Hand-over after the dealer visit: portable air compressor

The dealer group wants a quiet, oil-free air compressor on an upright tank, on wheels. Its customers are garages, joiners and home users who inflate tyres, blow parts clean and run small spray guns. Oil in the air spoils their paint, and their present machines are too loud to talk beside.

**Volume and price:** 30,000 a year, at a works cost of about 110 euros.

**Air:** at least 80 L/min of free air at 6 bar. The outlet must always have 6 bar to draw on, and the tank must give 40 L of free air between motor starts.

**Size and mass:** it parks under an 850 mm bench, on a floor space of 450 by 450 mm. It ships by parcel, so 31.5 kg is the limit with its carton.

**Use:** dusty garages up to 35 °C, with the motor running up to half of each hour. One person wheels it, bumps it down kerbs and sometimes lifts it by hand. Hoses get tugged with some 100 N. It must stand safely on a 10 degree ramp. Users drain the water after work, without tools.

**Noise:** 70 dB(A) at 1 m is the aim.

**Connections:** 230 V, 50 Hz household socket, CEE 7/7 plug; air hoses with the European 7.2 mm plug. The motor must restart by itself with the tank still charged.

**Safety:** European rules for simple pressure vessels. A 12 mm test finger must not reach anything that moves, and a hand must not meet hot metal.

**The maker:** a mid-sized machine builder with machining, presswork, welding, plastics moulding, painting and assembly. Regular suppliers cover castings, forgings, extrusions, powder-metal parts, springs, rubber, motors, electrical gear, pneumatic fittings and standard hardware.

**Design reasoning**

## What the air demand asks of pump and tank

A small dry pump delivers perhaps 40% of its swept volume at 6 bar. So 80 L/min needs about 200 L/min swept.

A switch that stops the motor at 10 bar and starts it at 8 leaves more than 6 bar for the regulator whenever the motor rests. Over those 2 bar, 40 L of free air needs a 20 L tank. I take 24 L, which gives 24 × 2 = 48 L. The relief valve opens at 11 bar, and the tank is rated for that.

The other load cases are a machine rated at 25.5 kg, taken as 28 kg, lifted by its grip, a kerb bump at three times its weight, and 100 N on the hose coupler.

## Pump: small forces or slow running

| Option, sized for 200 L/min | Result | Verdict |
|---|---|---|
| One cylinder, 2,650 rpm, 14 mm stroke | 83 mm bore, 5.4 kN on the piston at 10 bar | heavy crank, one large pulse per turn |
| Two cylinders, four-pole motor at about 1,400 rpm, 64 mm bore | 22 mm stroke, piston rocks 6.9° | quieter, but a larger motor and too much rocking |
| Two cylinders, two-pole motor at 2,650 rpm, 64 mm bore | 3.2 kN per piston, short stroke | chosen |

The cost aim settles the motor: for the same power, two poles need about half the torque. I give the pump a 14 mm stroke, so it sweeps 2 × 45 cm³ × 2,650 = 239 L/min.

## Running dry

A piston with a gudgeon pin needs a greased bearing in the hottest place. I make piston and rod one piece, and let the piston rock in the bore. A bronze-filled PTFE cup seals and guides it. With a 7 mm throw and a 92.5 mm rod, it rocks asin(7/92.5) = 4.3° each way; I allow 6°.

At top dead centre 0.9 mm remains under the valve plate. The rocking edge comes within about 0.5 mm.

The rod turns on a sealed 35 × 62 × 14 mm bearing. The eccentric inside it has a 16 mm bore, 7 mm off centre, so its thinnest wall is 17.5 − 7 − 8 = 2.5 mm. A 30 mm bearing would leave none.

The eccentrics stand half a turn apart, so the cylinders deliver in turn. Each carries a counterweight.

## One motor, two equal ends

The bare stator is clamped between two identical crankcases, which saves a motor housing and a second casting die. One bearing locates the shaft; the other floats on a wave washer. Both heads also come from one casting and differ only in their drilling.

A fan on each shaft end blows air past bearing, cylinder and windings. Felt filters and silencer tubes quiet the intakes, and four rubber mounts carry the pump. Because rubber insulates, earth leads bridge the mounts.

Each valve is a 0.3 mm spring-steel reed over a 9 mm port. Its stop is hard strip too, because the reed strikes it on every turn.

## Tank: wide enough for the pump's feet

The pump's feet stand 252 mm apart. A 250 mm tank would have its edge inside them. A 400 mm tank with wheels beside it would be about 466 mm wide, over the limit. I choose 315 mm, with a 194 mm shell between domed ends.

At 11 bar the 2.5 mm shell carries 1.1 × 155 / 2.5 = 68 MPa. The domes carry more: 1.1 × 272.5 × 1.31 / (2 × 2.5) = 79 MPa, where 1.31 is the shape factor for their knuckle. Steel of 235 MPa yield leaves room for the pressure test and some rust.

Each dome steps in and plugs 8 mm into the shell, which centres it and backs the weld.

The drain takes the tank's lowest point. At 80 mm beside it, about 90 mL would stay, and the machine would have to lean 16° to empty, when it tips at 18°. So the inspection plug sits there, on the right. The dome stands 51 mm above the floor at the drain and 60 mm at 70 mm from it, so a hand reaches the knob from the left.

The open knob hangs down to 12 mm above the floor. A 3 mm steel guard stands on edge beside it, reaches down to 9 mm and covers the drain's whole side view, so a kerb's edge meets the guard first. A kerb bump of 824 N along its edge puts about 10 MPa on its root.

## Starting against a full tank

A check valve holds the tank's air. When the switch opens, it vents the hose and heads through a copper unloader tube, so the next start is without load. The delivery hose is flexible, because the pump moves on its mounts and the tank doesn't.

## Handling

The handle is one 22 × 1.5 mm tube. Lifting puts 137 N on each leg at a 305 mm lever, which is 90 MPa, or 180 MPa when jerked at twice the weight.

A hose pulled down with 100 N acts 145 mm from the standpipe. Its threaded neck, 11.2 mm outside and 7.2 mm inside, then sees 127 MPa.

## Materials and processes at 30,000 a year

| Pieces | Material | Process and what it asks |
|---|---|---|
| Shell, domes | S235, ordered as vessel grade P235S | shell rolled and butt-welded; domes deep-drawn with a large knuckle, holes made afterwards |
| Brackets, strap foot, drain guard | S235, 2 and 3 mm | stamped and, but for the flat guard, bent; inside radius of one thickness |
| Handle | S235 tube | CNC-bent; one 40 mm radius |
| Bosses, standpipe | S235 | turned; weldable |
| Crankcases, rods, heads, valve plates, retainers | aluminium A380 | die-cast; draft, and stock where faces are machined |
| Cylinders, link tubes | 6061-T6 | turned; cylinders hard-anodised and polished |
| Shaft | C45 | turned, flats milled, seats ground |
| Eccentrics | sintered steel | pressed in one direction, fits ground |
| Reeds, stops | stainless 301 | blanked and tumbled; round edges |
| Axle bolts | C10C, zinc-plated | cold-headed, thread rolled |
| Unloader tube | copper | CNC-bent; straights between bends |
| Heat shield, grilles, fans, filter bases, cord holder | PA6-GF30 | injection-moulded; draft, few slides |
| Filter caps, wheel hubs; capacitor cover | PP; ABS V0 | injection-moulded |
| Tyres | TPE | moulded over the hubs |
| Grip, pads, capacitor rings; head gaskets | EPDM; silicone | moulded, except the die-cut rings |
| Silencer tubes; filter felts | TPU; felt | cut to length; die-cut |

## Bought in

Motor core, bearings, cups, mounts, switch, regulator, gauges, coupler, valves, hose, capacitor, cord and fasteners come from suppliers; whatever screws in has a standard thread. The 28 × 27 mm mounts are made to order.

## Building it so that everything can turn

1. Weld tank, brackets, foot, drain guard and handle; pressure-test and powder-coat.
2. Press rotor and bearings on the shaft and put it in the stator; then press on the crankcases with both decks on a flat plate. Tighten the ties crosswise to 2 Nm only, because their lugs overhang the stator.
3. Fit eccentrics, rods, cups, cylinders and valve plates. Tighten the eccentrics' set screws only once the cylinders have centred the pistons. The rods' pinch screws get 1.6 Nm only.
4. Add fans, grilles, heads, elbow and heat shield.
5. Screw the switch and its fittings on the tank before the pump goes on, because the switch needs room to turn. The filters follow the pump.
6. Connect hose, cord and capacitor; fit grip, pads and wheels.

## Check against the brief

| Target | Verdict |
|---|---|
| 80 L/min at 6 bar | to be tested; at 40% of the swept volume, about 96 L/min |
| 6 bar always available, 40 L between starts | 48 L met; 6 bar met while the motor rests, to be tested in a long draw |
| 450 × 450 mm, under 850 mm | met: 381 × 361 × 738 mm over wheels, bolts and grip |
| 31.5 kg packed | to be weighed: rated 25.5 kg, but the pieces add up to about 28.0 kg, which leaves 3.5 kg for the carton |
| 10° ramp | to be tested; estimated to tip at 18°. With the wheels downhill it may roll: the slope pulls 48 N, and the pads carry only about 70 N, so they need a friction of about 0.7. A dusty floor may not give that, so before release a wheel must get a lock |
| 70 dB(A) | to be tested; the two-pole speed is the risk |
| Half-hour duty at 35 °C, in dust | to be tested with dust in the air: felt filters guard the intakes, but the cooling air reaches windings and cylinders unfiltered |
| Kerbs, lifting, hose tug | handle tube and standpipe hold (180 and 127 MPa, against 235 MPa yield), but the hose tug is missed: a steady 100 N sideways on the coupler, 513 mm up, can tip the machine (51 Nm against about 40), so before release the coupler must move down to 150 mm at most: 15 Nm, against about 18 left on the 10° ramp. The air line down from the regulator, and a holder that takes the tug and stays clear of wheels and kerbs, have to be worked out; the tug at the coupler's new place, kerbs, welds and bought fittings to be tested |
| Restart, mains and hose connections | connections met; restart to be tested |
| 12 mm finger | met: grille slots 5.6 mm wide, crankcase holes 11 mm at most |
| No hot metal in reach | missed: the heads are covered except under the pipes and from below between them; stator, crankcase tops, valve plates, elbow, delivery hose and check valve are bare. Before release all of these must be covered, with the cooling air left free. The covers use up some of the carton's 3.5 kg, and the duty test must be run with them on |
| Draining without tools | met: the drain takes the tank's lowest point, and its knurled screw is in a hand's reach from the left |
| Pressure vessel rules | to be certified |
| 110 euros | not costed; the two-pole motor and the shared castings serve it |

None of the three changes due before release is in the model yet: it still has the coupler 513 mm up, the hot parts bare and the wheels free to roll.

Three more weak spots remain. The flat weld tabs gape up to 4 mm at their corners on the dome, so they are welded where they lie close. This one stays open: either that length of weld is shown to carry the kerb bump, or the tabs must be pressed to the dome's curve. The hose bends tightly at the check valve, 35 mm at least for a hose rated at 30 mm. The filter thread needs a cutting step after moulding.

design.py (build123d, millimetres) builds the pieces and their assembly, and ends with product, the parts list, where each made piece names the folder of its shop programs. Its other words: bodies: what moves as one, the first standing still; joins: how the copies of a body hold; joints: a tree, each at 0 in the pose drawn; holds_by: the pair that keeps a setting, or hand, or load; stops: copies that meet at the end of a range; loops: pins that close a linkage; cables: drawn only; order: each copy with the way it comes from, and how far; show: about six seconds of the product at work; along: threaded on before the wire is fixed; bends: pressed aside as the other moves; limbs: a latch, tab or flap that bends as part of its piece; yearly: how many are made in a year; spec: the ratings, loads, sizes and flows of such a product. Part 1 of 2:

FILE: design.py
"""Oil-free twin-cylinder air compressor, 1 kW, 8 to 10 bar, on an upright 24 L tank that is rated for 11 bar."""
from math import cos, radians, sin, sqrt, tan

from build123d import *


G18, G14, G12 = (9.728, 0.907), (13.157, 1.337), (20.955, 1.814)  # ISO 228 pipe threads, sealed with thread sealant: diameter, pitch

# Tank
TANK_R, CROWN_R, KNUCKLE_R, SKIRT = 157.5, 275, 56, 10
TANK_T, TANK_BAR = 2.5, 11  # wall and rated pressure, at which the relief valve opens
JOGGLE_ANGLE, LAP, LAP_PLAY = 30, 8, 0.2  # each end steps in and plugs into the shell, which centres it and backs the weld
SEAM_LOW, SEAM_HIGH = 142, 336
CROWN_Z = SKIRT - sqrt((CROWN_R - KNUCKLE_R) ** 2 - (TANK_R - KNUCKLE_R) ** 2)  # the crown's centre, from the rim
INLET_AT, INLET_D, INLET_L = (-70, -95, 426), 31.75, 44
PIPE_AT, PIPE_D, PIPE_BORE, PIPE_L, PIPE_THREAD = (-7, -96, 488), 17.2, 7.2, 90, 12
RELIEF_WAY, DRAIN_WAY, PLUG_WAY = (-54, 20), (90, 0), (0, 17)  # bearing and tilt on the crown; the drain takes the lowest point, with its spout to the rear
PORT_BOSS, PLUG_BOSS = (24, 20, 8), (32, 28, 10)  # collar, spigot, height
SPIGOT, WELD_PLAY = TANK_T - 0.2, 0.2  # the bosses end flush inside, so that they dam no water
STRIP_T = 3  # brackets: thickness and inside bend radius
HANDLE_D, HANDLE_WALL, HANDLE_R = 22, 1.5, 40
HANDLE_X, HANDLE_FRONT, HANDLE_LOW, HANDLE_TOP = 99, -169, 269, 723
HANDLE_BACK = sqrt((TANK_R + HANDLE_D / 2) ** 2 - HANDLE_X ** 2)  # the legs lie on the shell
GRIP_L, GRIP_END = 118, 30
WHEEL_R, RIM_R, WHEEL_W, WHEEL_X, AXLE_Y, CHASSIS_X, CHASSIS_Z = 63, 55, 24, 176, -140, 159, 39
AXLE_D, AXLE_L, AXLE_THREAD, AXLE_AF = 13, 24.5, 22, 15
FOOT_X, FOOT_Y, FOOT_Z, FOOT_W, PAD_X, PAD_L = 133.7, 117, 5, 40, 99, 40
GUARD_X, GUARD_Z = 25, 9  # the guard stands beside the drain and reaches lower than its open knob
CROSS_AT, CROSS_T = (0, 104, 432), 2

# Pump: the shaft lies along x, and the sizes count from its middle
PUMP_AT = (0, 21, 531)
CYLINDER_X, BORE, THROW = 96, 64, 7  # 239 L/min swept at 2650 rpm
ROD_L, EYE_D, EYE_W, PINCH_Z, PISTON_D, CUP_HOLE = 92.5, 62, 14, -41.5, 61, 40
SLEEVE_D, SLEEVE_SEAT, SLEEVE_RING = 71, 71, 66
DECK, PLATE_LOW, PLATE_TOP = 86, 103, 110
BLOCK = (83, 100, 5)  # cylinder block in plan: along x, along y, corner
STATOR_D, STATOR_X, FLANGE_X, LUG_X, CASE_R, CASE_END = 136, 45, 41, 54, 65, 149.5
MAIN_D, MAIN_X, MAIN_W = 47, 68, 14  # a 6204 bearing
MAIN_SEAT, REGISTER = MAIN_D + 0.02, STATOR_D - 0.08  # the outer rings slide in (H7); the stator is a press fit
SHIM_T = 2  # the right bearing is bonded against a shim and locates the shaft; the left one floats on a wave washer of this height
SEAT_W = MAIN_W + SHIM_T
WINDING_X, LEAD_Z = 63, -48  # where the end windings stop, and the leads leave them
GLAND_X, GLAND_Z = 70, -68  # the pad for a cable gland, clear of the windings
CRANK_X, FAN_X, SHAFT_END, SET_X = CYLINDER_X - EYE_W / 2, 128, 143, 111.5
SHAFT_STEPS = [(25.04, MAIN_X), (20.01, CRANK_X - 1), (15.97, FAN_X), (12, SHAFT_END)]  # diameter, where it ends
CRANK_FLAT, FAN_FLAT, FAN_R, FAN_BLADES, FAN_PITCH = 7, 5, 55, 7, 24
MOUNT_X, MOUNT_Y, MOUNT_D, MOUNT_H, SOLE = 126, 45.5, 28, 27, -68  # the mounts are bought to order, between the stock 25 x 20 and 30 x 30
GRILLE_X, GRILLE_R, GRILLE_SCREW, GRILLE_HOLE = 138, 67.5, 144.5, 3.4
TIE_BOLTS = [(s * 76 * cos(radians(32)), t * 76 * sin(radians(32))) for s in (1, -1) for t in (1, -1)]
HEAD_SCREWS = [(s * 35, t * 42) for s in (1, -1) for t in (1, -1)]
REED_L, REED_Y, REED_T, REED_LIFT, PORT_D, POCKET = 28, 14, 0.3, 4, 9, (16, 3)
REED_SCREWS = (3.4, -3.4)  # two screws across each root keep reed and stop from turning
HEAD_FLANGE, HEAD_H, PORT_Z, LINK_Y, BOSS_X = 6, 35, 22, 18, 40.5
LINK_D, LINK_END, LINK_GROOVE, LINK_LEAD = 16, 14, 11.6, 15.5
SHIELD_LOW, SHIELD_TOP, SHIELD_SEAT, SHIELD_SCREW, MESH = 111.5, 159, 153.5, 36, 5.4
FILTER_R, FILTER_SEAM, FILTER_L, LATCH_Z, SILENCER = 27.5, 38, 69, 42.5, (6.5, 5, 85, 54)  # silencer: outside, bore, length, place
WALL = 2  # mouldings
STOCK = 0.5  # machining allowance on castings

# Air and current
MANIFOLD_Z, CHECK_Z, REGULATOR_X, SWITCH_X, KNOB_X = 25, 22, 71.5, -17.5, -25
UNLOADER_D, UNLOADER_R = 6, 12
UNLOADER = [(-75, -117, 448), (-75, -143, 448), (-32, -143, 448), (-32, -101, 448), (-32, -101, 518)]
CAPACITOR_AT, CAPACITOR_D, CAPACITOR_L, COVER_SCREW = (14, 106, 456.5), 40, 80, 57
PLUG_AT = (159, -70, 534)
HOLDER_AT, HOLDER_SCREW, CORD_D = (-63, 101, 432), 9, 8  # behind the pump, where a driver reaches it
BOND_AT = (-73, 126, 432)  # the tank's earth screw, on a spot masked from paint

CUT, KEEP = Mode.SUBTRACT, Mode.INTERSECT
SIDE, FRONT, DOWN = Plane.YZ, Plane.XZ, Plane.XY.rotated((180, 0, 0))  # they face +x, -y and -z
TOP = Plane.XY


# ---------------------------------------------------------------- sketches and features
def outline(*corners):
    """A face through the corners; a third number rounds that corner."""
    face = Face(Wire.make_polygon([c[:2] for c in corners]))
    for x, y, *radius in corners:
        if radius and radius[0]:
            face = face.fillet_2d(radius[0], [face.vertices().sort_by_distance((x, y, 0))[0]])
    return face


def rect(w, h, r=0, x=0, y=0):
    return outline(*[(x + a * w / 2, y + b * h / 2, r) for a, b in ((-1, -1), (1, -1), (1, 1), (-1, 1))])


def disc(d, x=0, y=0):
    return Pos(x, y) * Face(Wire.make_circle(d / 2))


def hexagon(flats):
    return outline(*[(flats / sqrt(3) * cos(radians(a)), flats / sqrt(3) * sin(radians(a))) for a in range(0, 360, 60)])


def boss(plane, faces, height, draft=0, mode=Mode.ADD, both=False):
    """Extrudes faces from a plane, narrowing by the draft; both: to either side."""
    solids = [Solid.extrude(f, (0, 0, height)) for f in (faces if isinstance(faces, list) else [faces])]
    if draft:
        solids = [s.draft(s.faces().sort_by(Axis.Z)[1:-1], TOP, draft) for s in solids]
    add([plane * s for s in solids + [s.mirror(TOP) for s in solids if both]], mode=mode)


def turned(plane, *corners, mode=Mode.ADD, arc=360):
    """Revolves an outline of (radius, height) about the plane's normal."""
    add(plane * Solid.revolve(FRONT * outline(*corners), arc, Axis.Z), mode=mode)


def around(count, face, start=0):
    return [Rot(0, 0, start + 360 * k / count) * face for k in range(count)]


def fold(panel, t, place=Location(), bend=1):
    """Sheet metal: corners anticlockwise; [angle, corners...] between two corners is a flange on that edge; bend: inside radius, in thicknesses."""
    boss(place, outline(*[c for c in panel if isinstance(c, tuple)]), t)
    for a, flange, b in zip(panel, panel[1:], panel[2:] + panel[:1]):
        if isinstance(flange, list):
            angle, *corners = flange
            a, b = Vector(a), Vector(b)
            edge, w, h = place * Plane((a + b) / 2, a - b).location, (a - b).length / 2, (bend + 1) * t if angle > 0 else -bend * t
            add(edge * Solid.revolve(FRONT * rect(2 * w, t, y=t / 2), abs(angle), Axis((0, 0, h), (angle, 0, 0))))
            fold([(-w, 0), (w, 0), *corners], t, edge * Pos(0, 0, h) * Rot(angle, 0, 0) * Pos(0, 0, -h), bend)


def tab(a, b, angle, depth):
    w = (Vector(a) - Vector(b)).length / 2
    return a, [angle, (w, depth, 4), (-w, depth, 4)], b


def other_hand(flange):
    return [flange[0], *[other_hand(c) if isinstance(c, list) else (-c[0], *c[1:]) for c in flange[:0:-1]]]


def sheet(panel, t=STRIP_T, holes=(), bend=1):
    with BuildPart() as part:
        fold(panel, t, bend=bend)
        if holes:
            boss(TOP, [disc(*h) for h in holes], t, mode=CUT)
    return part.part


def ring(inside, outside, height):
    with BuildPart() as part:
        boss(TOP, disc(outside), height)
        boss(TOP, disc(inside), height, mode=CUT)
    return part.part


def bent_tube(corners, radius, d, wall):
    with BuildPart() as tube:
        with BuildLine() as path:
            FilletPolyline(*corners, radius=radius)
        with BuildSketch(Plane(corners[0], z_dir=Vector(corners[1]) - Vector(corners[0]))):
            Circle(d / 2)
            Circle(d / 2 - wall, mode=CUT)
        sweep(path=path.line)
    return tube.part


# ---------------------------------------------------------------- tank and running gear
def dome_body(rim, inset=0):
    """The outside of a torispherical end down to its rim, or what lies inset inside it."""
    with BuildPart() as body:
        with BuildSketch(FRONT):
            with BuildLine():
                centre, knuckle = Vector(0, CROWN_Z), Vector(TANK_R - KNUCKLE_R, SKIRT)
                top, blend = centre + (0, CROWN_R - inset), centre + (knuckle - centre).normalized() * (CROWN_R - inset)
                Polyline(top, (0, rim), (TANK_R - inset, rim), (TANK_R - inset, SKIRT))
                RadiusArc((TANK_R - inset, SKIRT), blend, inset - KNUCKLE_R)
                RadiusArc(blend, top, inset - CROWN_R)
            make_face()
        revolve(axis=Axis.Z)
    return body.part


def on_crown(bearing, tilt):
    return Pos(0, 0, CROWN_Z) * Rot(0, 0, bearing) * Rot(0, tilt, 0) * Pos(0, 0, CROWN_R)


TOP_HOLES = [(Pos(*INLET_AT[:2], 60), 32), (Pos(*PIPE_AT[:2], 70), 17.5), (on_crown(*RELIEF_WAY), PORT_BOSS[1] + WELD_PLAY)]
BOTTOM_HOLES = [(on_crown(*DRAIN_WAY), PORT_BOSS[1] + WELD_PLAY), (on_crown(*PLUG_WAY), PLUG_BOSS[1] + WELD_PLAY)]


def plain_dome(holes, rim):
    with BuildPart() as part:
        add(dome_body(rim))
        add(dome_body(rim, TANK_T), mode=CUT)
        for place, d in holes:
            boss(place, disc(d), 25, mode=CUT, both=True)
    return part.part


def dome(holes):
    """The shell's edge lies on the joggle's slope at z = 0; the vee between them takes the weld."""
    rim, lap, slope = SKIRT - 2, TANK_R - TANK_T - LAP_PLAY, tan(radians(JOGGLE_ANGLE))
    high, low, shift = TANK_T / slope, -LAP_PLAY / slope, TANK_T * tan(radians(JOGGLE_ANGLE / 2))
    with BuildPart() as part:
        add(plain_dome(holes, rim))
        turned(TOP, (TANK_R, rim), (TANK_R, high, 2 * TANK_T), (lap, low, TANK_T), (lap, -LAP), (lap - TANK_T, -LAP),
               (lap - TANK_T, low + shift, 2 * TANK_T), (TANK_R - TANK_T, high + shift, TANK_T), (TANK_R - TANK_T, rim))
    return part.part


def make_top_dome():
    return dome(TOP_HOLES)


def make_bottom_dome():
    return dome(BOTTOM_HOLES)


def make_shell():
    return ring(2 * (TANK_R - TANK_T), 2 * TANK_R, SEAM_HIGH - SEAM_LOW)  # rolled and butt-welded


def make_inlet_boss():
    with BuildPart() as part:
        r = INLET_D / 2
        turned(TOP, (9.5, -INLET_L), (r, -INLET_L), (r, -1), (r - 1, 0), (G12[0] / 2, 0), (G12[0] / 2, -18), (9.5, -18))  # G1/2
    return part.part


def make_standpipe():
    with BuildPart() as part:
        r, t = PIPE_D / 2, G14[0] / 2  # G1/4 for the switch
        turned(TOP, (PIPE_BORE / 2, -PIPE_L), (r, -PIPE_L), (r, -1), (r - 1, 0), (5.6, 0), (5.6, 2.5), (t, 2.5), (t, PIPE_THREAD - 1), (t - 1, PIPE_THREAD), (PIPE_BORE / 2, PIPE_THREAD))
    return part.part


def weld_boss(collar, spigot, height, thread):
    with BuildPart() as part:
        turned(TOP, (thread / 2, -SPIGOT), (spigot / 2, -SPIGOT), (spigot / 2, 0), (collar / 2, 0), (collar / 2, height - 1), (collar / 2 - 1, height), (thread / 2, height))
    return part.part


def make_port_boss():
    return weld_boss(*PORT_BOSS, G14[0])


def make_plug_boss():
    return weld_boss(*PLUG_BOSS, G12[0])


def pump_bracket_panel(hand):
    """A shelf for two mounts, and a web with two tabs that lie on the dome."""
    web = [-90 * hand, (60, 4), *tab((58, 31.5), (9, 17.5), 61 * -hand, 20), (4, 7, 4), (-5, 7, 4), *tab((-10, 19), (-60, 21.5), 66 * -hand, 20)]
    return [(-15, -60), (16, -60, 4), (16, 60, 4), (-15, 60), web]


MOUNT_HOLES = [(7, 0, MOUNT_Y), (7, 0, -MOUNT_Y)]


def make_right_bracket():
    return sheet(pump_bracket_panel(1), holes=MOUNT_HOLES)


def make_left_bracket():
    return sheet(pump_bracket_panel(-1), holes=MOUNT_HOLES)


CROSS_LEG = [-90, (32, 23.6), (16, 28.6), (8, 31.7), (0, 35.2), (-7, 39.4), (-14, 45), (-22, 45, 3), (-32, 10)]  # its edge follows the dome
CROSS_PANEL = [(-80, -32), (80, -32), CROSS_LEG, (80, 32), *tab((76, 32), (-76, 32), -90, 8), (-80, 32), other_hand(CROSS_LEG)]  # the cord runs over a rear lip
PILOTS = [(4, CAPACITOR_AT, COVER_SCREW), (4, CAPACITOR_AT, -COVER_SCREW), (3.2, HOLDER_AT, HOLDER_SCREW), (3.2, HOLDER_AT, -HOLDER_SCREW), (5.4, BOND_AT, 0)]
CROSS_HOLES = [(d, x + aside, y - CROSS_AT[1]) for d, (x, y, _), aside in PILOTS]  # for the tapping screws and the earth screw's clinch nut


def make_cross_bracket():
    return sheet(CROSS_PANEL, CROSS_T, CROSS_HOLES)


WING = [90, *tab((3, 90), (-9, 65.5), 71, 10), (-6, 62), *tab((-12, 60.5), (-29, 38.5), 74, 10)]
CHEEK = [90, (26, 50), WING, (-26, 64)]
CHASSIS_PANEL = [(6 - CHASSIS_X, -26), (CHASSIS_X - 6, -26), CHEEK, (CHASSIS_X - 6, 26), (6 - CHASSIS_X, 26), other_hand(CHEEK)]
AXLE_HOLE = 10.2  # M10


def make_wheel_bracket():
    with BuildPart() as part:
        fold(CHASSIS_PANEL, STRIP_T)
        boss(SIDE, disc(AXLE_HOLE, y=WHEEL_R - CHASSIS_Z), CHASSIS_X, mode=CUT, both=True)
    return part.part


# Each acute corner is two bends close together
FOOT_LEG = [64, (FOOT_W / 2, STRIP_T), [63, *tab((FOOT_W / 2, 73.1), (-FOOT_W / 2, 103.6), -90, 10)], (-FOOT_W / 2, STRIP_T)]
FOOT_PANEL = [(-FOOT_X, -FOOT_W / 2), (FOOT_X, -FOOT_W / 2), FOOT_LEG, (FOOT_X, FOOT_W / 2), (-FOOT_X, FOOT_W / 2), other_hand(FOOT_LEG)]


def make_strap_foot():
    return sheet(FOOT_PANEL)


def make_drain_guard():
    """A flat plate on edge that covers the drain's side view; its upper edge follows the dome."""
    with BuildPart() as part:
        boss(SIDE, outline((-22, GUARD_Z, 8), (22, GUARD_Z, 8), (47, 60), (-47, 60)), STRIP_T)
        boss(SIDE, disc(2 * sqrt(CROWN_R ** 2 - GUARD_X ** 2), y=SEAM_LOW - CROWN_Z), STRIP_T, mode=CUT)
    return part.part


HANDLE_LEG = [(HANDLE_X, HANDLE_BACK, HANDLE_LOW), (HANDLE_X, HANDLE_BACK, HANDLE_TOP), (HANDLE_X, HANDLE_FRONT, HANDLE_TOP)]
HANDLE = HANDLE_LEG + [(-x, y, z) for x, y, z in HANDLE_LEG[::-1]]


def make_handle():
    return bent_tube(HANDLE, HANDLE_R, HANDLE_D, HANDLE_WALL)


def make_grip():
    with BuildPart() as part:
        end, waist = GRIP_L / 2, GRIP_L / 2 - GRIP_END
        turned(SIDE, (0, -end), (14, -end, 1.5), (14, -waist), (14.8, -15, 30), (14.8, 15, 30), (14, waist), (14, end, 1.5), (0, end))
        for x in (-13, 0, 13):
            turned(SIDE, (13.8, x - 1), (16, x - 2), (16, x + 2), (13.8, x + 1), mode=CUT)
        for x in (-end, waist + 1):
            boss(SIDE.offset(x), around(12, rect(3, 2.5, x=14.5), 15), GRIP_END - 1, mode=CUT)
        boss(SIDE, disc(HANDLE_D + 0.1), end, mode=CUT, both=True)
        boss(SIDE, rect(2, 10, y=-12), end, mode=CUT, both=True)  # slit, to open it over the bent tube
    return part.part


def make_foot_pad():
    with BuildPart() as part:
        boss(SIDE, rect(FOOT_W + 14, 13, 1, y=6.5), PAD_L / 2, both=True)
        slots = [rect(FOOT_W - 1, STRIP_T, y=FOOT_Z + STRIP_T / 2), rect(6, 8, y=10), *[rect(3, 2, x=y) for y in range(-21, 22, 7)]]  # it pinches the strap's edges
        boss(SIDE, slots, PAD_L / 2, mode=CUT, both=True)
    return part.part


RIM = [(RIM_R - 0.3, -WHEEL_W / 2), (RIM_R, -1.5), (RIM_R + 1.2, 0), (RIM_R, 1.5), (RIM_R - 0.3, WHEEL_W / 2)]  # the bead keys the tyre
HUB_FACE, HUB_BACK = 7, CHASSIS_X + 0.3 - WHEEL_X


def make_wheel_hub():
    with BuildPart() as part:
        r, w = AXLE_D / 2 + 0.2, WHEEL_W / 2
        turned(TOP, (r, 0), (r + 0.16, HUB_BACK), (9.6, HUB_BACK), (10, 4, 0.5), (12.3, 4, 0.5), (12.6, 1), (52, 1, 0.8), (52.4, -w), *RIM, (52.4, w), (52, 4),
               (15.3, 4), (15, 13), (12.3, 13), (12, HUB_FACE), (r + 0.07, HUB_FACE))
        for ridge in (25, 34, 43):
            turned(TOP, (ridge - 1.2, 4), (ridge + 1.2, 4), (ridge + 0.8, 6.5), (ridge - 0.8, 6.5))
        turned(TOP, (30, 1), (30.3, -7), (32, -7), (32.3, 1))
        boss(DOWN.offset(-4), around(5, rect(43.5, 2.4, x=31), 29), 14, 1)
        boss(TOP.offset(3), around(5, outline((13.9, -1), (53.2, -1), (52.6, 9.5), (10, 9.5))), 8, 2)  # five skewed spokes
        boss(TOP.offset(-8), around(5, outline((15.2, 0.8, 1), (51.5, 0.8, 1), (51, 7.7, 1), (13, 7.7, 1))), 16, 1.5, CUT)
        boss(DOWN.offset(-11), around(5, rect(29, 5.5, 1, 34, -4.2)), 0.7, 5, CUT)
    return part.part


def make_tyre():
    with BuildPart() as part:
        w = WHEEL_W / 2
        turned(TOP, *RIM, (WHEEL_R - 0.6, w, 3), (WHEEL_R, 0), (WHEEL_R - 0.6, -w, 3))
        for plane in (TOP, DOWN):
            boss(plane.offset(-w), around(40, rect(8, 3.2, x=WHEEL_R + 1.3)), w - 1.5, 2, CUT)
    return part.part


def make_axle_bolt():
    with BuildPart() as part:
        turned(TOP, (0, -AXLE_THREAD), (4.2, -AXLE_THREAD), (5, 1 - AXLE_THREAD), (5, -1.5), (4.5, -1.5), (4.5, 0), (AXLE_D / 2, 0),  # M10
               (AXLE_D / 2, AXLE_L), (10, AXLE_L), (10, AXLE_L + 2), (0, AXLE_L + 2))
        boss(TOP.offset(AXLE_L + 2), hexagon(AXLE_AF), 5)
    return part.part


# ---------------------------------------------------------------- pump
CRANK_ROOM = [(0, 86.5), (27.7, 86.5), (28, 80, 1.5), (60.2, 80, 1.5), (61.5, CASE_END), (0, CASE_END)]
MOTOR_ROOM = [(0, FLANGE_X), (STATOR_D / 2 + 0.6, FLANGE_X), (STATOR_D / 2 - 0.4, FLANGE_X + 1.5), (STATOR_D / 2 - STOCK, STATOR_X - 0.4), (66.4, STATOR_X - 0.4), (66, 53), (60.3, 61),
              (59.8, 76, 1.5), (28, 76, 1.5), (27.7, MAIN_X), (MAIN_D / 2 + 1, MAIN_X), (MAIN_D / 2 - 0.3, MAIN_X + 2.2), (MAIN_D / 2 - 0.7, 83.6),
              (19, 83.6), (18.8, 86.5), (0, 86.5)]  # both seats have a lead-in
FOOT_CORES = [disc(4.6, y=y) for y in (MOUNT_Y, -MOUNT_Y)]

NOTCH = [(-20, 55), (20, 55), (21, 66), (33, 79), (33.5, DECK + 1), (-33.5, DECK + 1), (-33, 79), (-21, 66)]  # lets the rod in
VENT_X, VENT_L, VENT_H = -40, 66, 6  # the slot under the valve plate on the motor's side


def tower_room():
    """The air shaft round the cylinder, with four ribs for it to stand on and the notches in the deck."""
    with BuildPart() as room:
        boss(Pos(CYLINDER_X, 0, DECK + 1) * DOWN.location, rect(75.6, 75.6, 8), 45, 1.4)
        with Locations((CYLINDER_X, 0, 40)):
            boss(TOP, around(4, rect(24, 5.6, x=44), 45), SLEEVE_SEAT + 3 - 40, 1.4, CUT)
        turned(SIDE, (0, 50), (72, 50), (64, 62), (64, 80), (0, 80), mode=CUT)
        boss(SIDE.offset(130), outline(*NOTCH), CASE_END - 130)
        boss(FRONT.moved(Pos(CYLINDER_X, 0, 0)), outline((-27, 79, 2), (27, 79, 2), (27.5, DECK + 1), (-27.5, DECK + 1)), 51, both=True)
    return room.part

def crankcase_casting():
    with BuildPart() as part:
        foot = [(-11.7, 0), (-9.5, -55, 9), (9.5, -55, 9), (11.7, 0), (9.5, 55, 9), (-9.5, 55, 9)]
        boss(Pos(MOUNT_X, 0, SOLE), outline(*foot), 14)
        boss(SIDE, outline((-60, SOLE), (60, SOLE), (60, -57), (0, -54.5), (-60, -57)), CASE_END, mode=KEEP)
        boss(Pos(MOUNT_X, 0, SOLE), FOOT_CORES, 10, 3, CUT)
        boss(Pos(MOUNT_X, 0, SOLE), [rect(15, 28, 3, y=y) for y in (26, -26)], 14, 3, CUT)
        boss(FRONT, [rect(5, 22, x=MOUNT_X + x, y=-49) for x in (-8, 8)], 44, 1, both=True)  # gussets
        turned(SIDE, (0, FLANGE_X), (70.7, FLANGE_X), (71, LUG_X), (CASE_R - 1, 62), (CASE_R - 1, 122), (CASE_R, 122.5), (CASE_R, CASE_END), (0, CASE_END))
        boss(Pos(GLAND_X, 0, GLAND_Z), disc(18), 7, -5)
        for start in (-9, 171):  # pads round the holes for the set screw's key
            turned(SIDE.rotated((start, 0, 0)), (60, 104), (CASE_R, 104.5), (CASE_R, 123), (60, 123), arc=18)
        boss(SIDE.rotated((0, 0, 180)).offset(-LUG_X), [disc(16, y, z) for y, z in TIE_BOLTS], 11, 2)
        boss(FRONT, rect(BLOCK[0], 50, x=CYLINDER_X, y=65), 41, 1, both=True)
        ribs = [rect(4.8, 50, x=CYLINDER_X + x, y=55) for x in (-23, 0, 23)]
        posts = [rect(13, 30, x=CYLINDER_X + x, y=76) for x in (-35, 35)]
        boss(FRONT, [rect(BLOCK[0], 16, x=CYLINDER_X, y=82), *ribs, *posts], BLOCK[1] / 2, 1, both=True)
        split(bisect_by=TOP.offset(DECK + STOCK), keep=Keep.BOTTOM)
        for room in (CRANK_ROOM, MOTOR_ROOM):
            turned(SIDE, *room, mode=CUT)
        add(tower_room(), mode=CUT)
        boss(SIDE.offset(75), around(6, disc(21, 44)), 6, 3, CUT)  # cooling air for the windings
        for plane in (FRONT.rotated((0, 0, 180)).offset(-72), FRONT.offset(-72)):
            x = plane.x_dir.X
            boss(plane, [rect(10, 38, 4.5, 91 * x), disc(11, SET_X * x)], 16, 3, CUT)
            boss(plane, [rect(6, 17, 2.5, 58.5 * x, z) for z in (-20, 0, 20)], 22, 1.5, CUT)
        boss(Pos(CYLINDER_X, 0, DECK + STOCK) * DOWN.location, [disc(4.7, *p) for p in HEAD_SCREWS], 20.5, 2.2, CUT)
        boss(SIDE.offset(LUG_X - 11), [disc(5.2, *p) for p in TIE_BOLTS], 11, 3, CUT)
    return part.part


def make_crankcase():
    with BuildPart() as part:
        add(crankcase_casting())
        split(bisect_by=TOP.offset(DECK), keep=Keep.BOTTOM)
        boss(SIDE.offset(FLANGE_X), disc(REGISTER), STATOR_X - FLANGE_X, mode=CUT)
        boss(SIDE.offset(MAIN_X), disc(MAIN_SEAT), SEAT_W, mode=CUT)
        boss(Pos(GLAND_X, 0, GLAND_Z), disc(12), 9, mode=CUT)  # M12 x 1.5
        boss(TOP.offset(SLEEVE_SEAT), disc(SLEEVE_D + 0.1, CYLINDER_X), 5, mode=CUT)
        boss(TOP.offset(DECK - VENT_H), rect(12, VENT_L, 5.99, CYLINDER_X + VENT_X), VENT_H, mode=CUT)
        for x, y in HEAD_SCREWS:
            turned(Pos(CYLINDER_X + x, y, DECK), *tapped(6, 5, 17, 21), mode=CUT)
        boss(SIDE.offset(FLANGE_X), [disc(5.5, *p) for p in TIE_BOLTS], LUG_X - FLANGE_X, mode=CUT)
        boss(Pos(MOUNT_X, 0, SOLE), [disc(6, y=MOUNT_Y), disc(6, y=-MOUNT_Y), disc(4)], 12.5, mode=CUT)  # M6 mounts, M4 earth
        boss(FRONT, disc(3, GRILLE_SCREW), CASE_R, mode=CUT, both=True)  # M3
    return part.part


def tapped(d, drill, thread, depth):
    """The outline of a blind tapped hole, down from z = 0."""
    return (0, 0), (d / 2, 0), (d / 2, -thread), (drill / 2, -thread), (drill / 2, -depth), (0, -depth - 0.3 * drill)


CENTRE_D = 6.4  # 60 degree centres for grinding
CENTRE_DEPTH = CENTRE_D / 2 / tan(radians(30))


def make_shaft():
    with BuildPart() as part:
        for d, end in SHAFT_STEPS:
            boss(SIDE, disc(d), end, both=True)
        circles = part.edges().filter_by(GeomType.CIRCLE)
        chamfer([e for e in circles if any(abs(e.radius - d / 2) + abs(abs(e.arc_center.X) - end) < 0.01 for d, end in SHAFT_STEPS)], 0.5)
        for s in (1, -1):
            boss(FRONT.offset(CRANK_FLAT), rect(12, 20, x=s * SET_X), 2, mode=CUT)
            boss(FRONT.offset(FAN_FLAT), rect(14, 20, x=s * (SHAFT_END - 6)), 2, mode=CUT)
            turned(Plane((s * SHAFT_END, 0, 0), z_dir=(s, 0, 0)), *tapped(5, 4.2, 11, 14), mode=CUT)
            turned(Plane((s * SHAFT_END, 0, 0), z_dir=(s, 0, 0)), (0, 0), (CENTRE_D / 2, 0), (0, -CENTRE_DEPTH), mode=CUT)
    return part.part


ECCENTRIC_BORE, ECCENTRIC_D, COLLAR_D, COLLAR_W = 16, 35, 41, 1.5  # takes a 6007 bearing
WEIGHT_R, WEIGHT_W = 40, 14
ECCENTRIC_SEAT = ECCENTRIC_D + 0.015  # k6


def eccentric_blank(stock=0.15):
    with BuildPart() as part:
        with BuildSketch(SIDE.offset(CRANK_X + EYE_W + COLLAR_W)):
            Circle(WEIGHT_R)
            with Locations((0, WEIGHT_R - 4)):
                Rectangle(2 * WEIGHT_R, 2 * WEIGHT_R, mode=CUT)
            add(outline((-23, -5), (23, -5), (23, THROW + 23, 20), (-23, THROW + 23, 20)))
        extrude(amount=WEIGHT_W)
        boss(SIDE.offset(CRANK_X + EYE_W), disc(COLLAR_D, y=THROW), COLLAR_W)
        boss(SIDE.offset(CRANK_X), disc(ECCENTRIC_SEAT + 2 * stock, y=THROW), EYE_W)
        boss(SIDE, disc(ECCENTRIC_BORE - 2 * stock), FAN_X, mode=CUT)
    return part.part


def make_eccentric():
    with BuildPart() as part:
        add(eccentric_blank(0))
        boss(FRONT, disc(6, SET_X), WEIGHT_R, mode=CUT)  # M6 set screw
    return part.part


CROWN, CUP_SEAT = ROD_L - 4, 0.9  # the piston's face, from the eye, and the room for the cup on it
PINCH_SEAT, SLIT = 12, 3


def rod_casting():
    with BuildPart() as part:
        w = EYE_W / 2
        boss(SIDE, outline((-15, 30), (15, 30), (9, CROWN - 4), (-9, CROWN - 4)), 4.2, 2, both=True)
        for plane in (SIDE.offset(-4.2), SIDE.rotated((0, 0, 180)).offset(-4.2)):  # an I section
            boss(plane, outline((-10, 38, 2), (10, 38, 2), (7, 68, 2), (-7, 68, 2)), 2.4, 5, CUT)
        turned(SIDE, (0, -w), (35.7, -w), (36, 0), (35.7, w), (0, w))
        boss(SIDE, rect(2 * PINCH_SEAT - 1, 15, 2, y=PINCH_Z + 2), 4.2, 2, both=True)
        boss(FRONT, disc(8.8, y=PINCH_Z), PINCH_SEAT)
        turned(TOP, (0, CROWN - 19), (4, CROWN - 18.5), (5.5, CROWN - 14), (6, CROWN - 5.5), (PISTON_D / 2, CROWN - 3.5), (PISTON_D / 2, CROWN + STOCK),
               (20.5, CROWN + STOCK), (20.3, CROWN + 1.3), (16.5, CROWN + 1.3), (16, CROWN - 1.5, 1), (6.5, CROWN - 1.5, 1), (6, CROWN + 1.3), (0, CROWN + 1.3))
        with BuildPart():  # four ribs carry the 3.5 kN on the crown to the shank
            boss(SIDE, rect(4.8, 20, y=CROWN - 12), 29, 1.5, both=True)
            boss(SIDE, rect(60, 20, y=CROWN - 12), 2.3, 2, both=True)
            turned(TOP, (0, CROWN - 18.4), (5, CROWN - 18.4), (29, CROWN - 3), (0, CROWN - 3), mode=KEEP)
        boss(DOWN.offset(-CROWN - 1.3), disc(4.6), 16, 2.5, CUT)
        r = EYE_D / 2
        turned(SIDE, (0, -w), (r - 0.3, -w), (r - 0.7, 0), (r - 0.3, w), (0, w), mode=CUT)
    return part.part


def make_rod():
    with BuildPart() as part:
        add(rod_casting())
        r = (CUP_HOLE - 0.1) / 2  # a spigot centres the cup and seats the retainer
        turned(TOP.offset(CROWN), (0, CUP_SEAT), (r, CUP_SEAT), (r, 0), (PISTON_D, 0), (PISTON_D, 2), (0, 2), mode=CUT)
        turned(TOP.offset(CROWN + CUP_SEAT), *tapped(6, 5, 12.5, 16), mode=CUT)
        boss(SIDE, [disc(EYE_D), rect(SLIT, 24, y=PINCH_Z + 4)], EYE_W, mode=CUT, both=True)
        boss(FRONT, disc(4.5, y=PINCH_Z), PINCH_SEAT, mode=CUT)
        boss(FRONT, disc(4, y=PINCH_Z), PINCH_SEAT, mode=CUT, both=True)  # M4
    return part.part


CUP_T, CUP_H = 1, 5.5
CUP = [(CUP_HOLE / 2, 0), (BORE / 2 - 0.4, 0), (BORE / 2 + 0.4, 3.2, 12), (BORE / 2 + 0.25, CUP_H), (BORE / 2 - 0.75, CUP_H), (BORE / 2 - 0.95, CUP_T), (CUP_HOLE / 2, CUP_T)]


def make_cup():
    with BuildPart() as part:
        turned(TOP, *CUP)  # the formed lip springs 0.3 into the bore, and is crowned to seal while the piston rocks
    return part.part


RETAINER_T = 5.7


def make_retainer():
    with BuildPart() as part:
        turned(TOP, (3.3, 0), (PISTON_D / 2 - 0.2, 0, 1), (PISTON_D / 2, RETAINER_T), (6.72, RETAINER_T), (3.4, RETAINER_T - 3.32))  # ISO 10642 M6
    return part.part


SLEEVE_GAP, RING_ROOM = 0.15, 1.55  # the valve plate bears on the deck alone, and its O-ring presses the cylinder down
SLEEVE_H, REBATE = PLATE_LOW - SLEEVE_GAP - SLEEVE_SEAT, RING_ROOM - SLEEVE_GAP


def make_cylinder():
    with BuildPart() as part:
        turned(TOP, (BORE / 2, 2), (BORE / 2 + 1, 0), (SLEEVE_D / 2, 0), (SLEEVE_D / 2, SLEEVE_H - REBATE), (SLEEVE_RING / 2, SLEEVE_H - REBATE),
               (SLEEVE_RING / 2, SLEEVE_H), (BORE / 2, SLEEVE_H))  # a lead-in for the cup, a rebate for the O-ring
    return part.part


VALVES = [(-REED_L / 2, y) for y in (-REED_Y, REED_Y)]  # inlet and outlet port; each reed's screws lie REED_L further along x
REED_TAPS = [(x + REED_L, y + aside) for x, y in VALVES for aside in REED_SCREWS]


def plate_room():
    with BuildPart() as room:
        (w, h, r), above = BLOCK, PLATE_TOP - 4
        boss(TOP.offset(DECK - STOCK), rect(w - 6, h - 6, r - 2), above - DECK, 2)
        boss(DOWN.offset(-above), [rect(18, 18, 6, x * 1.08, y * 1.07) for x, y in HEAD_SCREWS], 22, 2, CUT)
        boss(DOWN.offset(-above), [rect(6, 33, x=x) for x in (38.5, -38.5)], above - PLATE_LOW + 4, 2, CUT)
        turned(TOP, (0, PLATE_LOW - 0.4), (SLEEVE_D / 2 - 0.4, PLATE_LOW - 0.4), (SLEEVE_D / 2 - 0.3, PLATE_LOW - 4), (SLEEVE_D / 2 + 4, PLATE_LOW - 4),
               (SLEEVE_D / 2 + 4.3, above), (0, above), mode=CUT)
    return room.part


def plate_casting():
    with BuildPart() as part:
        boss(TOP.offset(DECK - STOCK), rect(*BLOCK), PLATE_TOP - DECK + 2 * STOCK, 1)
        add(plate_room(), mode=CUT)
        boss(TOP.offset(DECK - STOCK), [disc(6.2, *p) for p in HEAD_SCREWS], 25, 2, CUT)
    return part.part


def make_valve_plate():
    with BuildPart() as part:
        add(plate_casting())
        boss(TOP.offset(DECK), rect(110, 110), PLATE_TOP - DECK, mode=KEEP)
        boss(TOP.offset(DECK), disc(SLEEVE_D + 0.1), PLATE_LOW - DECK, mode=CUT)
        boss(TOP.offset(PLATE_LOW), rect(REED_L + POCKET[0], POCKET[0], POCKET[0] / 2 - 0.01, y=-REED_Y), POCKET[1], mode=CUT)  # for the inlet reed
        holes = [disc(PORT_D, x, y) for x, y in VALVES] + [disc(3, *p) for p in REED_TAPS] + [disc(6.6, *p) for p in HEAD_SCREWS]
        boss(TOP.offset(DECK), holes, PLATE_TOP - DECK, mode=CUT)
    return part.part


ROOT, ROOT_W = -5, 7  # where a reed starts to bend, and half its width
REED_SIDE = [(4, ROOT_W, 3), (-3.5, ROOT_W, 3), (-7, 3.5, 4), (-17, 3, 6), (4.5 - REED_L, 6.5, 5), (-6.5 - REED_L, 6.5, 6)]
REED = REED_SIDE + [(x, -y, r) for x, y, r in REED_SIDE[::-1]]
STOP = [(4, -ROOT_W, 3), (4, ROOT_W, 3), (ROOT, ROOT_W), [REED_LIFT, (4.5, REED_L - 2, 4), (-4.5, REED_L - 2, 4)], (ROOT, -ROOT_W)]  # clamps the root and limits the lift
STOP_T, REED_HOLES = 1, [(3.2, 0, y) for y in REED_SCREWS]
STOP_BEND = 4  # inside radius, in thicknesses: the stop is hard strip, because the reed strikes it on every turn


def make_reed():
    return sheet(REED, REED_T, REED_HOLES)


def make_reed_stop():
    return sheet(STOP, STOP_T, REED_HOLES, STOP_BEND)


def head_plan(grow):
    """The head's eight-sided chamber wall, grown outward; the corners leave room for the screws."""
    a, b, c = 32.5 + grow, 41 + grow, 13 + 0.6 * grow
    return outline(*[(x, y, 6 + grow) for x, y in ((a, c - b), (a, b - c), (a - c, b), (c - a, b), (-a, b - c), (-a, c - b), (c - a, -b), (a - c, -b))])


def seal_band(width, height, draft=0):
    """A figure of eight round the inlet and the outlet chamber."""
    with BuildPart() as band:
        boss(TOP, head_plan(3.5 + width / 2), height, draft)
        boss(TOP, head_plan(3.5 - width / 2), height, -draft, CUT)
        boss(TOP, rect(72, width), height, draft)
    return band.part


def make_head_gasket():
    with BuildPart() as part:  # nibs keep it in the head's groove
        add(seal_band(2, 2.5))
        boss(TOP, [disc(3.2, s * x, s * y) for x, y in ((36, 18), (36, -18), (0, 44.5), (14, 0)) for s in (1, -1)], 2.5)
    return part.part


def head_room():
    with BuildPart() as room:
        boss(TOP.offset(-STOCK), head_plan(0), HEAD_H - 3.5 + STOCK, 1.7)
        fillet(room.edges().group_by(Axis.Z)[-1], 1.5)
        boss(SIDE, outline((-2.7, -1), (2.7, -1), (3.7, HEAD_H), (-3.7, HEAD_H)), 40, mode=CUT, both=True)  # parts inlet from outlet
    return room.part


def head_casting():
    with BuildPart() as part:
        arch = outline((-11, 0), (11, 0), (10.3, PORT_Z + 11, 9.5), (-10.3, PORT_Z + 11, 9.5))
        boss(FRONT, arch, 60)
        boss(SIDE, [Pos(y, 0) * arch for y in (LINK_Y, -LINK_Y)], 60, both=True)
        boss(TOP, rect(BLOCK[0] - 1.6, BLOCK[1] - 1.6), HEAD_H, 1, KEEP)
        boss(TOP.offset(-STOCK), rect(BLOCK[0] - 1, BLOCK[1] - 1, BLOCK[2]), HEAD_FLANGE + STOCK, 2)
        boss(TOP, head_plan(4.2), HEAD_H, 1)
        boss(TOP.offset(HEAD_H), [rect(min(66, 126 - 2 * abs(y)), 3.6, 1.2, y=y) for y in range(-36, 37, 9)], 7.5, 3)  # fins
        boss(TOP, [disc(9.2, x) for x in (SHIELD_SCREW, -SHIELD_SCREW)], SHIELD_SEAT - PLATE_TOP, 1)
        add(head_room(), mode=CUT)
        with Locations((0, 0, -STOCK)):
            add(seal_band(3.4, 2 + STOCK, 7), mode=CUT)
    return part.part


def head(inward):
    with BuildPart() as part:
        add(head_casting())
        split(bisect_by=TOP)
        boss(TOP, [disc(6.6, *p) for p in HEAD_SCREWS], HEAD_FLANGE, mode=CUT)
        for x in (SHIELD_SCREW, -SHIELD_SCREW):
            turned(Pos(x, 0, SHIELD_SEAT - PLATE_TOP), *tapped(4, 3.3, 10, 13), mode=CUT)
        boss(FRONT.offset(20), disc(G14[0], y=PORT_Z), 35, mode=CUT)  # G1/4 for the filter
        boss(SIDE.offset(20 if inward > 0 else -50), [disc(LINK_END, y, PORT_Z) for y in (LINK_Y, -LINK_Y)], 30, mode=CUT)
        for y in (LINK_Y, -LINK_Y):  # lead-ins for the O-rings
            turned(Plane((inward * BOSS_X, y, PORT_Z), z_dir=(-inward, 0, 0)), (0, 0), (LINK_LEAD / 2, 0), (0, LINK_LEAD / 2), mode=CUT)
        if inward > 0:
            boss(SIDE.offset(-50), disc(G14[0], LINK_Y, PORT_Z), 30, mode=CUT)  # G1/4 outlet
    return part.part


def make_left_head():
    return head(1)


def make_right_head():
    return head(-1)


LINK_X = CYLINDER_X - BOSS_X - 0.2  # the shoulders lie between the heads
LINK = [(LINK_D / 2, LINK_X), (LINK_END / 2 - 0.04, LINK_X), (LINK_END / 2 - 0.04, LINK_X + 4), (LINK_GROOVE / 2, LINK_X + 4), (LINK_GROOVE / 2, LINK_X + 6),
        (LINK_END / 2 - 0.04, LINK_X + 6), (LINK_END / 2 - 0.04, LINK_X + 8), (LINK_END / 2 - 0.5, LINK_X + 9), (4.5, LINK_X + 9)]


def make_link_tube():
    with BuildPart() as part:
        turned(SIDE, *LINK, *[(r, -x) for r, x in LINK[::-1]])
    return part.part


FAN_MID = 137
BLADE = [(17, -5), (FAN_R - 2.5, -17, 3), (FAN_R, 0, 30), (FAN_R - 2.5, 17, 3), (17, 5)]


def blade(hand, low, high):
    """What lies between two heights above a blade's middle plane, inside its plan."""
    with BuildPart() as part:
        boss(TOP, outline(*BLADE), 30, both=True)
        boss(Rot(hand * FAN_PITCH, 0, 0) * Pos(0, 0, low), rect(200, 200), high - low, mode=KEEP)
    return part.part


def fan(hand):
    with BuildPart() as part:
        low, end = FAN_X + 2 - FAN_MID, SHAFT_END - FAN_MID
        add(around(FAN_BLADES, blade(hand, -1, 1)))
        turned(TOP, (0, low), (19.8, low), (20, 0), (19.8, end + 2.5, 2), (0, end + 2.5))
        turned(TOP, (8.3, low), (17.8, low), (17.5, end, 1), (8.6, end, 1), mode=CUT)
        boss(TOP.offset(low), disc(SHAFT_STEPS[3][0] + 0.3) & rect(20, 20, y=10 - FAN_FLAT - 0.15), end - low, 0.6, CUT)  # the flat drives it
        boss(TOP, disc(5.5), 10, mode=CUT)
    return part.part


def make_right_fan():
    return fan(1)


def make_left_fan():
    return fan(-1)


GRILLE_ROOM = [(0, GRILLE_X), (CASE_R + 0.4, GRILLE_X), (CASE_R + 0.15, CASE_END), (62.5, CASE_END), (59, 151.3), (27, 158), (0, 158)]


def make_grille():
    with BuildPart() as part:
        turned(SIDE, (0, GRILLE_X), (GRILLE_R + 0.15, GRILLE_X), (GRILLE_R - 0.15, 152, 2), (60, 154), (27, 161), (0, 161))
        boss(SIDE.offset(GRILLE_X), outline((-22, 55), (22, 55), (22, 66), (34, 79), (34, DECK - 1), (-34, DECK - 1), (-34, 79), (-22, 66)), WALL)  # shuts the notch
        turned(SIDE, *GRILLE_ROOM, mode=CUT)
        turned(SIDE, (21.5, 161), (22, 160.2), (24, 160.2), (24.5, 161), mode=CUT)
        slots = [rect(5, 27, 2.4, y=43.5)]
        for k in range(3):
            turned(SIDE.rotated((101 + 120 * k, 0, 0)), (29, 159.6), (58, 153.4), (58.5, 162), (28.5, 162), mode=CUT, arc=98)
        slots += [Rot(0, 0, 60 + 12 * k) * rect(5.6, 12.5, 2, y=50.5) for k in (-3.5, -2.5, -1.5, -0.5, 0.5, 1.5, 2.5, 3.5)]
        slots += [Rot(0, 0, 60 + 12 * k) * rect(4, 12, 1.8, y=36) for k in (-3.5, -2.5, -1.5, -0.5, 0.5, 1.5, 2.5, 3.5)]
        middle = [rect(w, 4.5, 2.2, y=s * y) for w, y in ((33, 8), (22, 14.8)) for s in (1, -1)]
        boss(SIDE.offset(150), [f for slot in slots for f in around(3, slot)] + middle, 12, mode=CUT)
        boss(FRONT, disc(GRILLE_HOLE, GRILLE_SCREW), 70, mode=CUT, both=True)
    return part.part


def shield_body(inset=0):
    """The outside of the heat shield, or the room that lies inset inside it."""
    with BuildPart() as body:
        pads = [(110, 72, 4, 0, 0, 150)]
        for s in (1, -1):
            x = s * CYLINDER_X
            pads += [(93, 111, 5, x, 0, SHIELD_TOP), (96, 26, 5, x, -44, 148), (20, 13, 3, x + s * 41, 0, 149), (24, 17, 3, x + s * 43, 43.5, 146)]
        for w, h, r, x, y, top in pads:
            boss(TOP.offset(SHIELD_LOW), rect(w - 2 * inset, h - 2 * inset, max(r - inset, 1.5), x, y), top - inset - SHIELD_LOW, 1.2)
        if not inset:  # a rim round each field of holes
            boss(TOP.offset(SHIELD_TOP), [rect(88, 106, 4, s * CYLINDER_X) for s in (1, -1)], 1, 10)
            boss(DOWN.offset(-SHIELD_TOP - 1), [rect(82, 100, 2, s * CYLINDER_X) for s in (1, -1)], 1, 10, CUT)
        boss(DOWN.offset(-151), rect(56 + 2 * inset, 24 + 2 * inset, 10 + inset), 5 + inset, 10, CUT)
        for x in SHIELD_SCREWS:  # wells for the screws
            well = rect(19, 13.4, 5, x + (3 if x % (2 * CYLINDER_X) > CYLINDER_X else -3)) if inset else disc(9.4, x)
            boss(DOWN.offset(-SHIELD_TOP - 1), well, SHIELD_TOP + 1 - SHIELD_SEAT - WALL + inset, 2, CUT)
    return body.part


SHIELD_SCREWS = [s * CYLINDER_X + x for s in (1, -1) for x in (SHIELD_SCREW, -SHIELD_SCREW)]


def make_heat_shield():
    with BuildPart() as part:
        add(shield_body())
        add(shield_body(WALL), mode=CUT)
        gap = outline((-12, SHIELD_LOW), (12, SHIELD_LOW), (11, 144, 10), (-11, 144, 10))
        boss(FRONT.offset(50), [Pos(x, 0) * gap for x in (CYLINDER_X, -CYLINDER_X)], 10, mode=CUT)  # for the filters
        boss(SIDE.offset(-144), Pos(LINK_Y + 1.5, 0) * gap, 6, mode=CUT)  # for the elbow
        mesh = [((i + j % 2 / 2) * MESH, j * MESH * 0.87) for j in range(-10, 11) for i in range(-7, 8 - j % 2)]
        holes = [disc(3.4, s * CYLINDER_X + x, y) for x, y in mesh for s in (1, -1) if abs(x) < 28 or abs(y) > 9]
        boss(TOP.offset(SHIELD_SEAT), holes + [disc(4.5, x) for x in SHIELD_SCREWS], 6, mode=CUT)
    return part.part

FILTER_ROOM = [(0, -9), (3.4, -9), (3.6, 2), (5.8, 4), (6.1, 19, 1), (FILTER_R - 2.3, 19, 1), (FILTER_R - WALL, FILTER_SEAM), (FILTER_R + 0.1, FILTER_SEAM),
               (FILTER_R + 0.3, 46), (0, 46)]
FELT_Z, FELT_T = 30.5, 8
UNDERCUT_D, UNDERCUT_W = 11.3, 2  # lets the thread screw home

def filter_base_moulding(stock=0.3):
    with BuildPart() as part:
        turned(TOP, (0, -9), (G14[0] / 2 + stock / 2, -9), (G14[0] / 2 + stock, 0), (8.3, 0), (8.6, 17, 1), (FILTER_R - 0.3, 17, 2), (FILTER_R, 36),  # G1/4
               (FILTER_R + 2.3, 36), (FILTER_R + 2.5, 46), (0, 46))
        boss(DOWN.offset(-46), around(3, rect(3.6, 17, 1, FILTER_R + 2.2), -90), 9, 1)
        turned(TOP, *FILTER_ROOM, mode=CUT)
        boss(TOP.offset(19), around(6, rect(14, 1.6, x=FILTER_R - 8.2)), FELT_Z - 19, 0.7)  # the felt lies on these
        with BuildPart(mode=CUT):  # windows for the cap's barbs
            boss(TOP.offset(35), around(3, rect(10, 11, x=FILTER_R), 90), LATCH_Z - 35, 1)
            boss(TOP, disc(2 * FILTER_R), LATCH_Z, mode=CUT)
    return part.part


def make_filter_base():
    with BuildPart() as part:  # the thread is cut, not moulded
        add(filter_base_moulding(0))
        turned(DOWN, (UNDERCUT_D / 2, 0), (G14[0], 0), (G14[0], UNDERCUT_W), (UNDERCUT_D / 2, UNDERCUT_W), mode=CUT)
    return part.part


CAP_ROOM = [(0, FILTER_SEAM), (FILTER_R - 1.9, FILTER_SEAM), (FILTER_R - 2.3, FILTER_L - 7, 3), (21, FILTER_L - WALL, 3), (0, FILTER_L - WALL)]


def make_filter_cap():
    with BuildPart() as part:
        catch = LATCH_Z - 0.1
        turned(TOP, (0, FILTER_SEAM), (FILTER_R - 0.15, FILTER_SEAM), (FILTER_R, catch), (FILTER_R - 0.3, FILTER_L - 6, 5), (22, FILTER_L), (0, FILTER_L))
        for k in range(3):
            turned(Rot(0, 0, 81 + 120 * k), (FILTER_R - 1, 38.5), (FILTER_R - 0.1, 38.5), (FILTER_R + 0.9, catch - 0.6), (FILTER_R + 0.9, catch), (FILTER_R - 1, catch), arc=18)
        boss(FRONT.offset(24), disc(9.6, y=SILENCER[3]), 8, 1)  # socket for the tube
        with BuildPart(mode=CUT):
            turned(TOP, *CAP_ROOM)
            boss(DOWN.offset(-FILTER_L), around(6, rect(8, 1.7, x=FILTER_R - 3)), FILTER_L - FILTER_SEAM, 0.6, CUT)  # ribs hold the felt down
        boss(FRONT.offset(20), disc(SILENCER[0] - 0.2, y=SILENCER[3]), 12, mode=CUT)
    return part.part


FELT_D = 2 * FILTER_R - 3  # oversize, so that no air passes round it


def make_filter_felt():
    with BuildPart() as part:
        boss(TOP, disc(FELT_D), FELT_T)
    return part.part


def make_silencer_tube():
    return ring(SILENCER[1], SILENCER[0], SILENCER[2])


def make_unloader_tube():
    return bent_tube(UNLOADER, UNLOADER_R, UNLOADER_D, 0.8)


# ---------------------------------------------------------------- capacitor and cord, behind the pump
RING_BORE, RING_D, RING_W = CAPACITOR_D - 1, CAPACITOR_D + 10, 6


def cover_body(inset=0):
    with BuildPart() as body:
        r, top, end = RING_D / 2 + WALL - inset, RING_D - 1 + WALL - inset, COVER_SCREW - 6 - inset
        boss(SIDE, outline((-r - 0.7, 0), (r + 0.7, 0), (r - 0.7, top, r - 1.5), (0.7 - r, top, r - 1.5)), end, both=True)
        boss(TOP, rect(2 * end, 70), 60, 1.5, KEEP)
    return body.part


def make_capacitor_cover():
    with BuildPart() as part:
        add(cover_body())
        boss(TOP, rect(2 * COVER_SCREW + 12, 20, 5), 2.5)
        add(cover_body(WALL), mode=CUT)
        boss(DOWN.offset(-RING_D), [rect(9, 1.9, x=s * (CAPACITOR_L / 2 + 4.5)) for s in (1, -1)], 25, 0.6)  # end stops
        boss(TOP, [disc(5.2, x) for x in (COVER_SCREW, -COVER_SCREW)], 3, mode=CUT)
        boss(FRONT, outline((35, 0), (45, 0), (44.5, 6, 2), (35.5, 6, 2)), 30, mode=CUT)  # for the leads
    return part.part


def make_capacitor_ring():
    return ring(RING_BORE, RING_D, RING_W)


def make_cord_holder():
    with BuildPart() as part:
        boss(TOP, rect(2 * HOLDER_SCREW + 9, 9, 4), 4, 1)
        boss(TOP, rect(CORD_D + 2.4, 9), CORD_D + 2, 1)
        boss(FRONT, outline((-CORD_D / 2, 0), (CORD_D / 2, 0), (3.7, CORD_D - 1, 3), (-3.7, CORD_D - 1, 3)), 5, mode=CUT, both=True)
        boss(TOP, [disc(4.2, x) for x in (HOLDER_SCREW, -HOLDER_SCREW)], 4, mode=CUT)
    return part.part


# ---------------------------------------------------------------- bought parts: their outsides and main bores
def screw(d, length, head, height, key=0):
    """A socket screw if it has a key's size, else a pan head with a cross recess."""
    with BuildPart() as part:
        turned(TOP, (0, -length), (0.4 * d, -length), (d / 2, 0.1 * d - length), (d / 2, 0), (head / 2, 0), (head / 2, height, 0.5 if key else height / 2), (0, height))
        boss(TOP.offset(height / 2), [hexagon(key)] if key else [rect(d, d / 5), rect(d / 5, d)], height, mode=CUT)
    return part.part


def make_retainer_screw():
    with BuildPart() as part:
        turned(TOP, (0, -16), (3, -16), (3, -3.72), (6.72, 0), (0, 0))
        boss(DOWN, hexagon(4), 2.5, mode=CUT)
    return part.part


def socket_plug(d, length, key):
    with BuildPart() as part:
        boss(DOWN, disc(d), length)
        boss(DOWN, hexagon(key), length / 2, mode=CUT)
    return part.part


def nut(d, flats, height, flange=0):
    with BuildPart() as part:
        boss(TOP, hexagon(flats), height)
        turned(TOP, (d / 2, 0), (flats, 0), (flats, height - 0.3 * flats), (0.48 * flats, height), (d / 2, height), mode=KEEP)
        if flange:
            turned(TOP, (d / 2, 0), (flange / 2, 0), (flange / 2, 1.1), (d / 2, 3))
    return part.part


def o_ring(bore, cord):
    with BuildPart() as part:
        Torus((bore + cord) / 2, cord / 2)
    return part.part
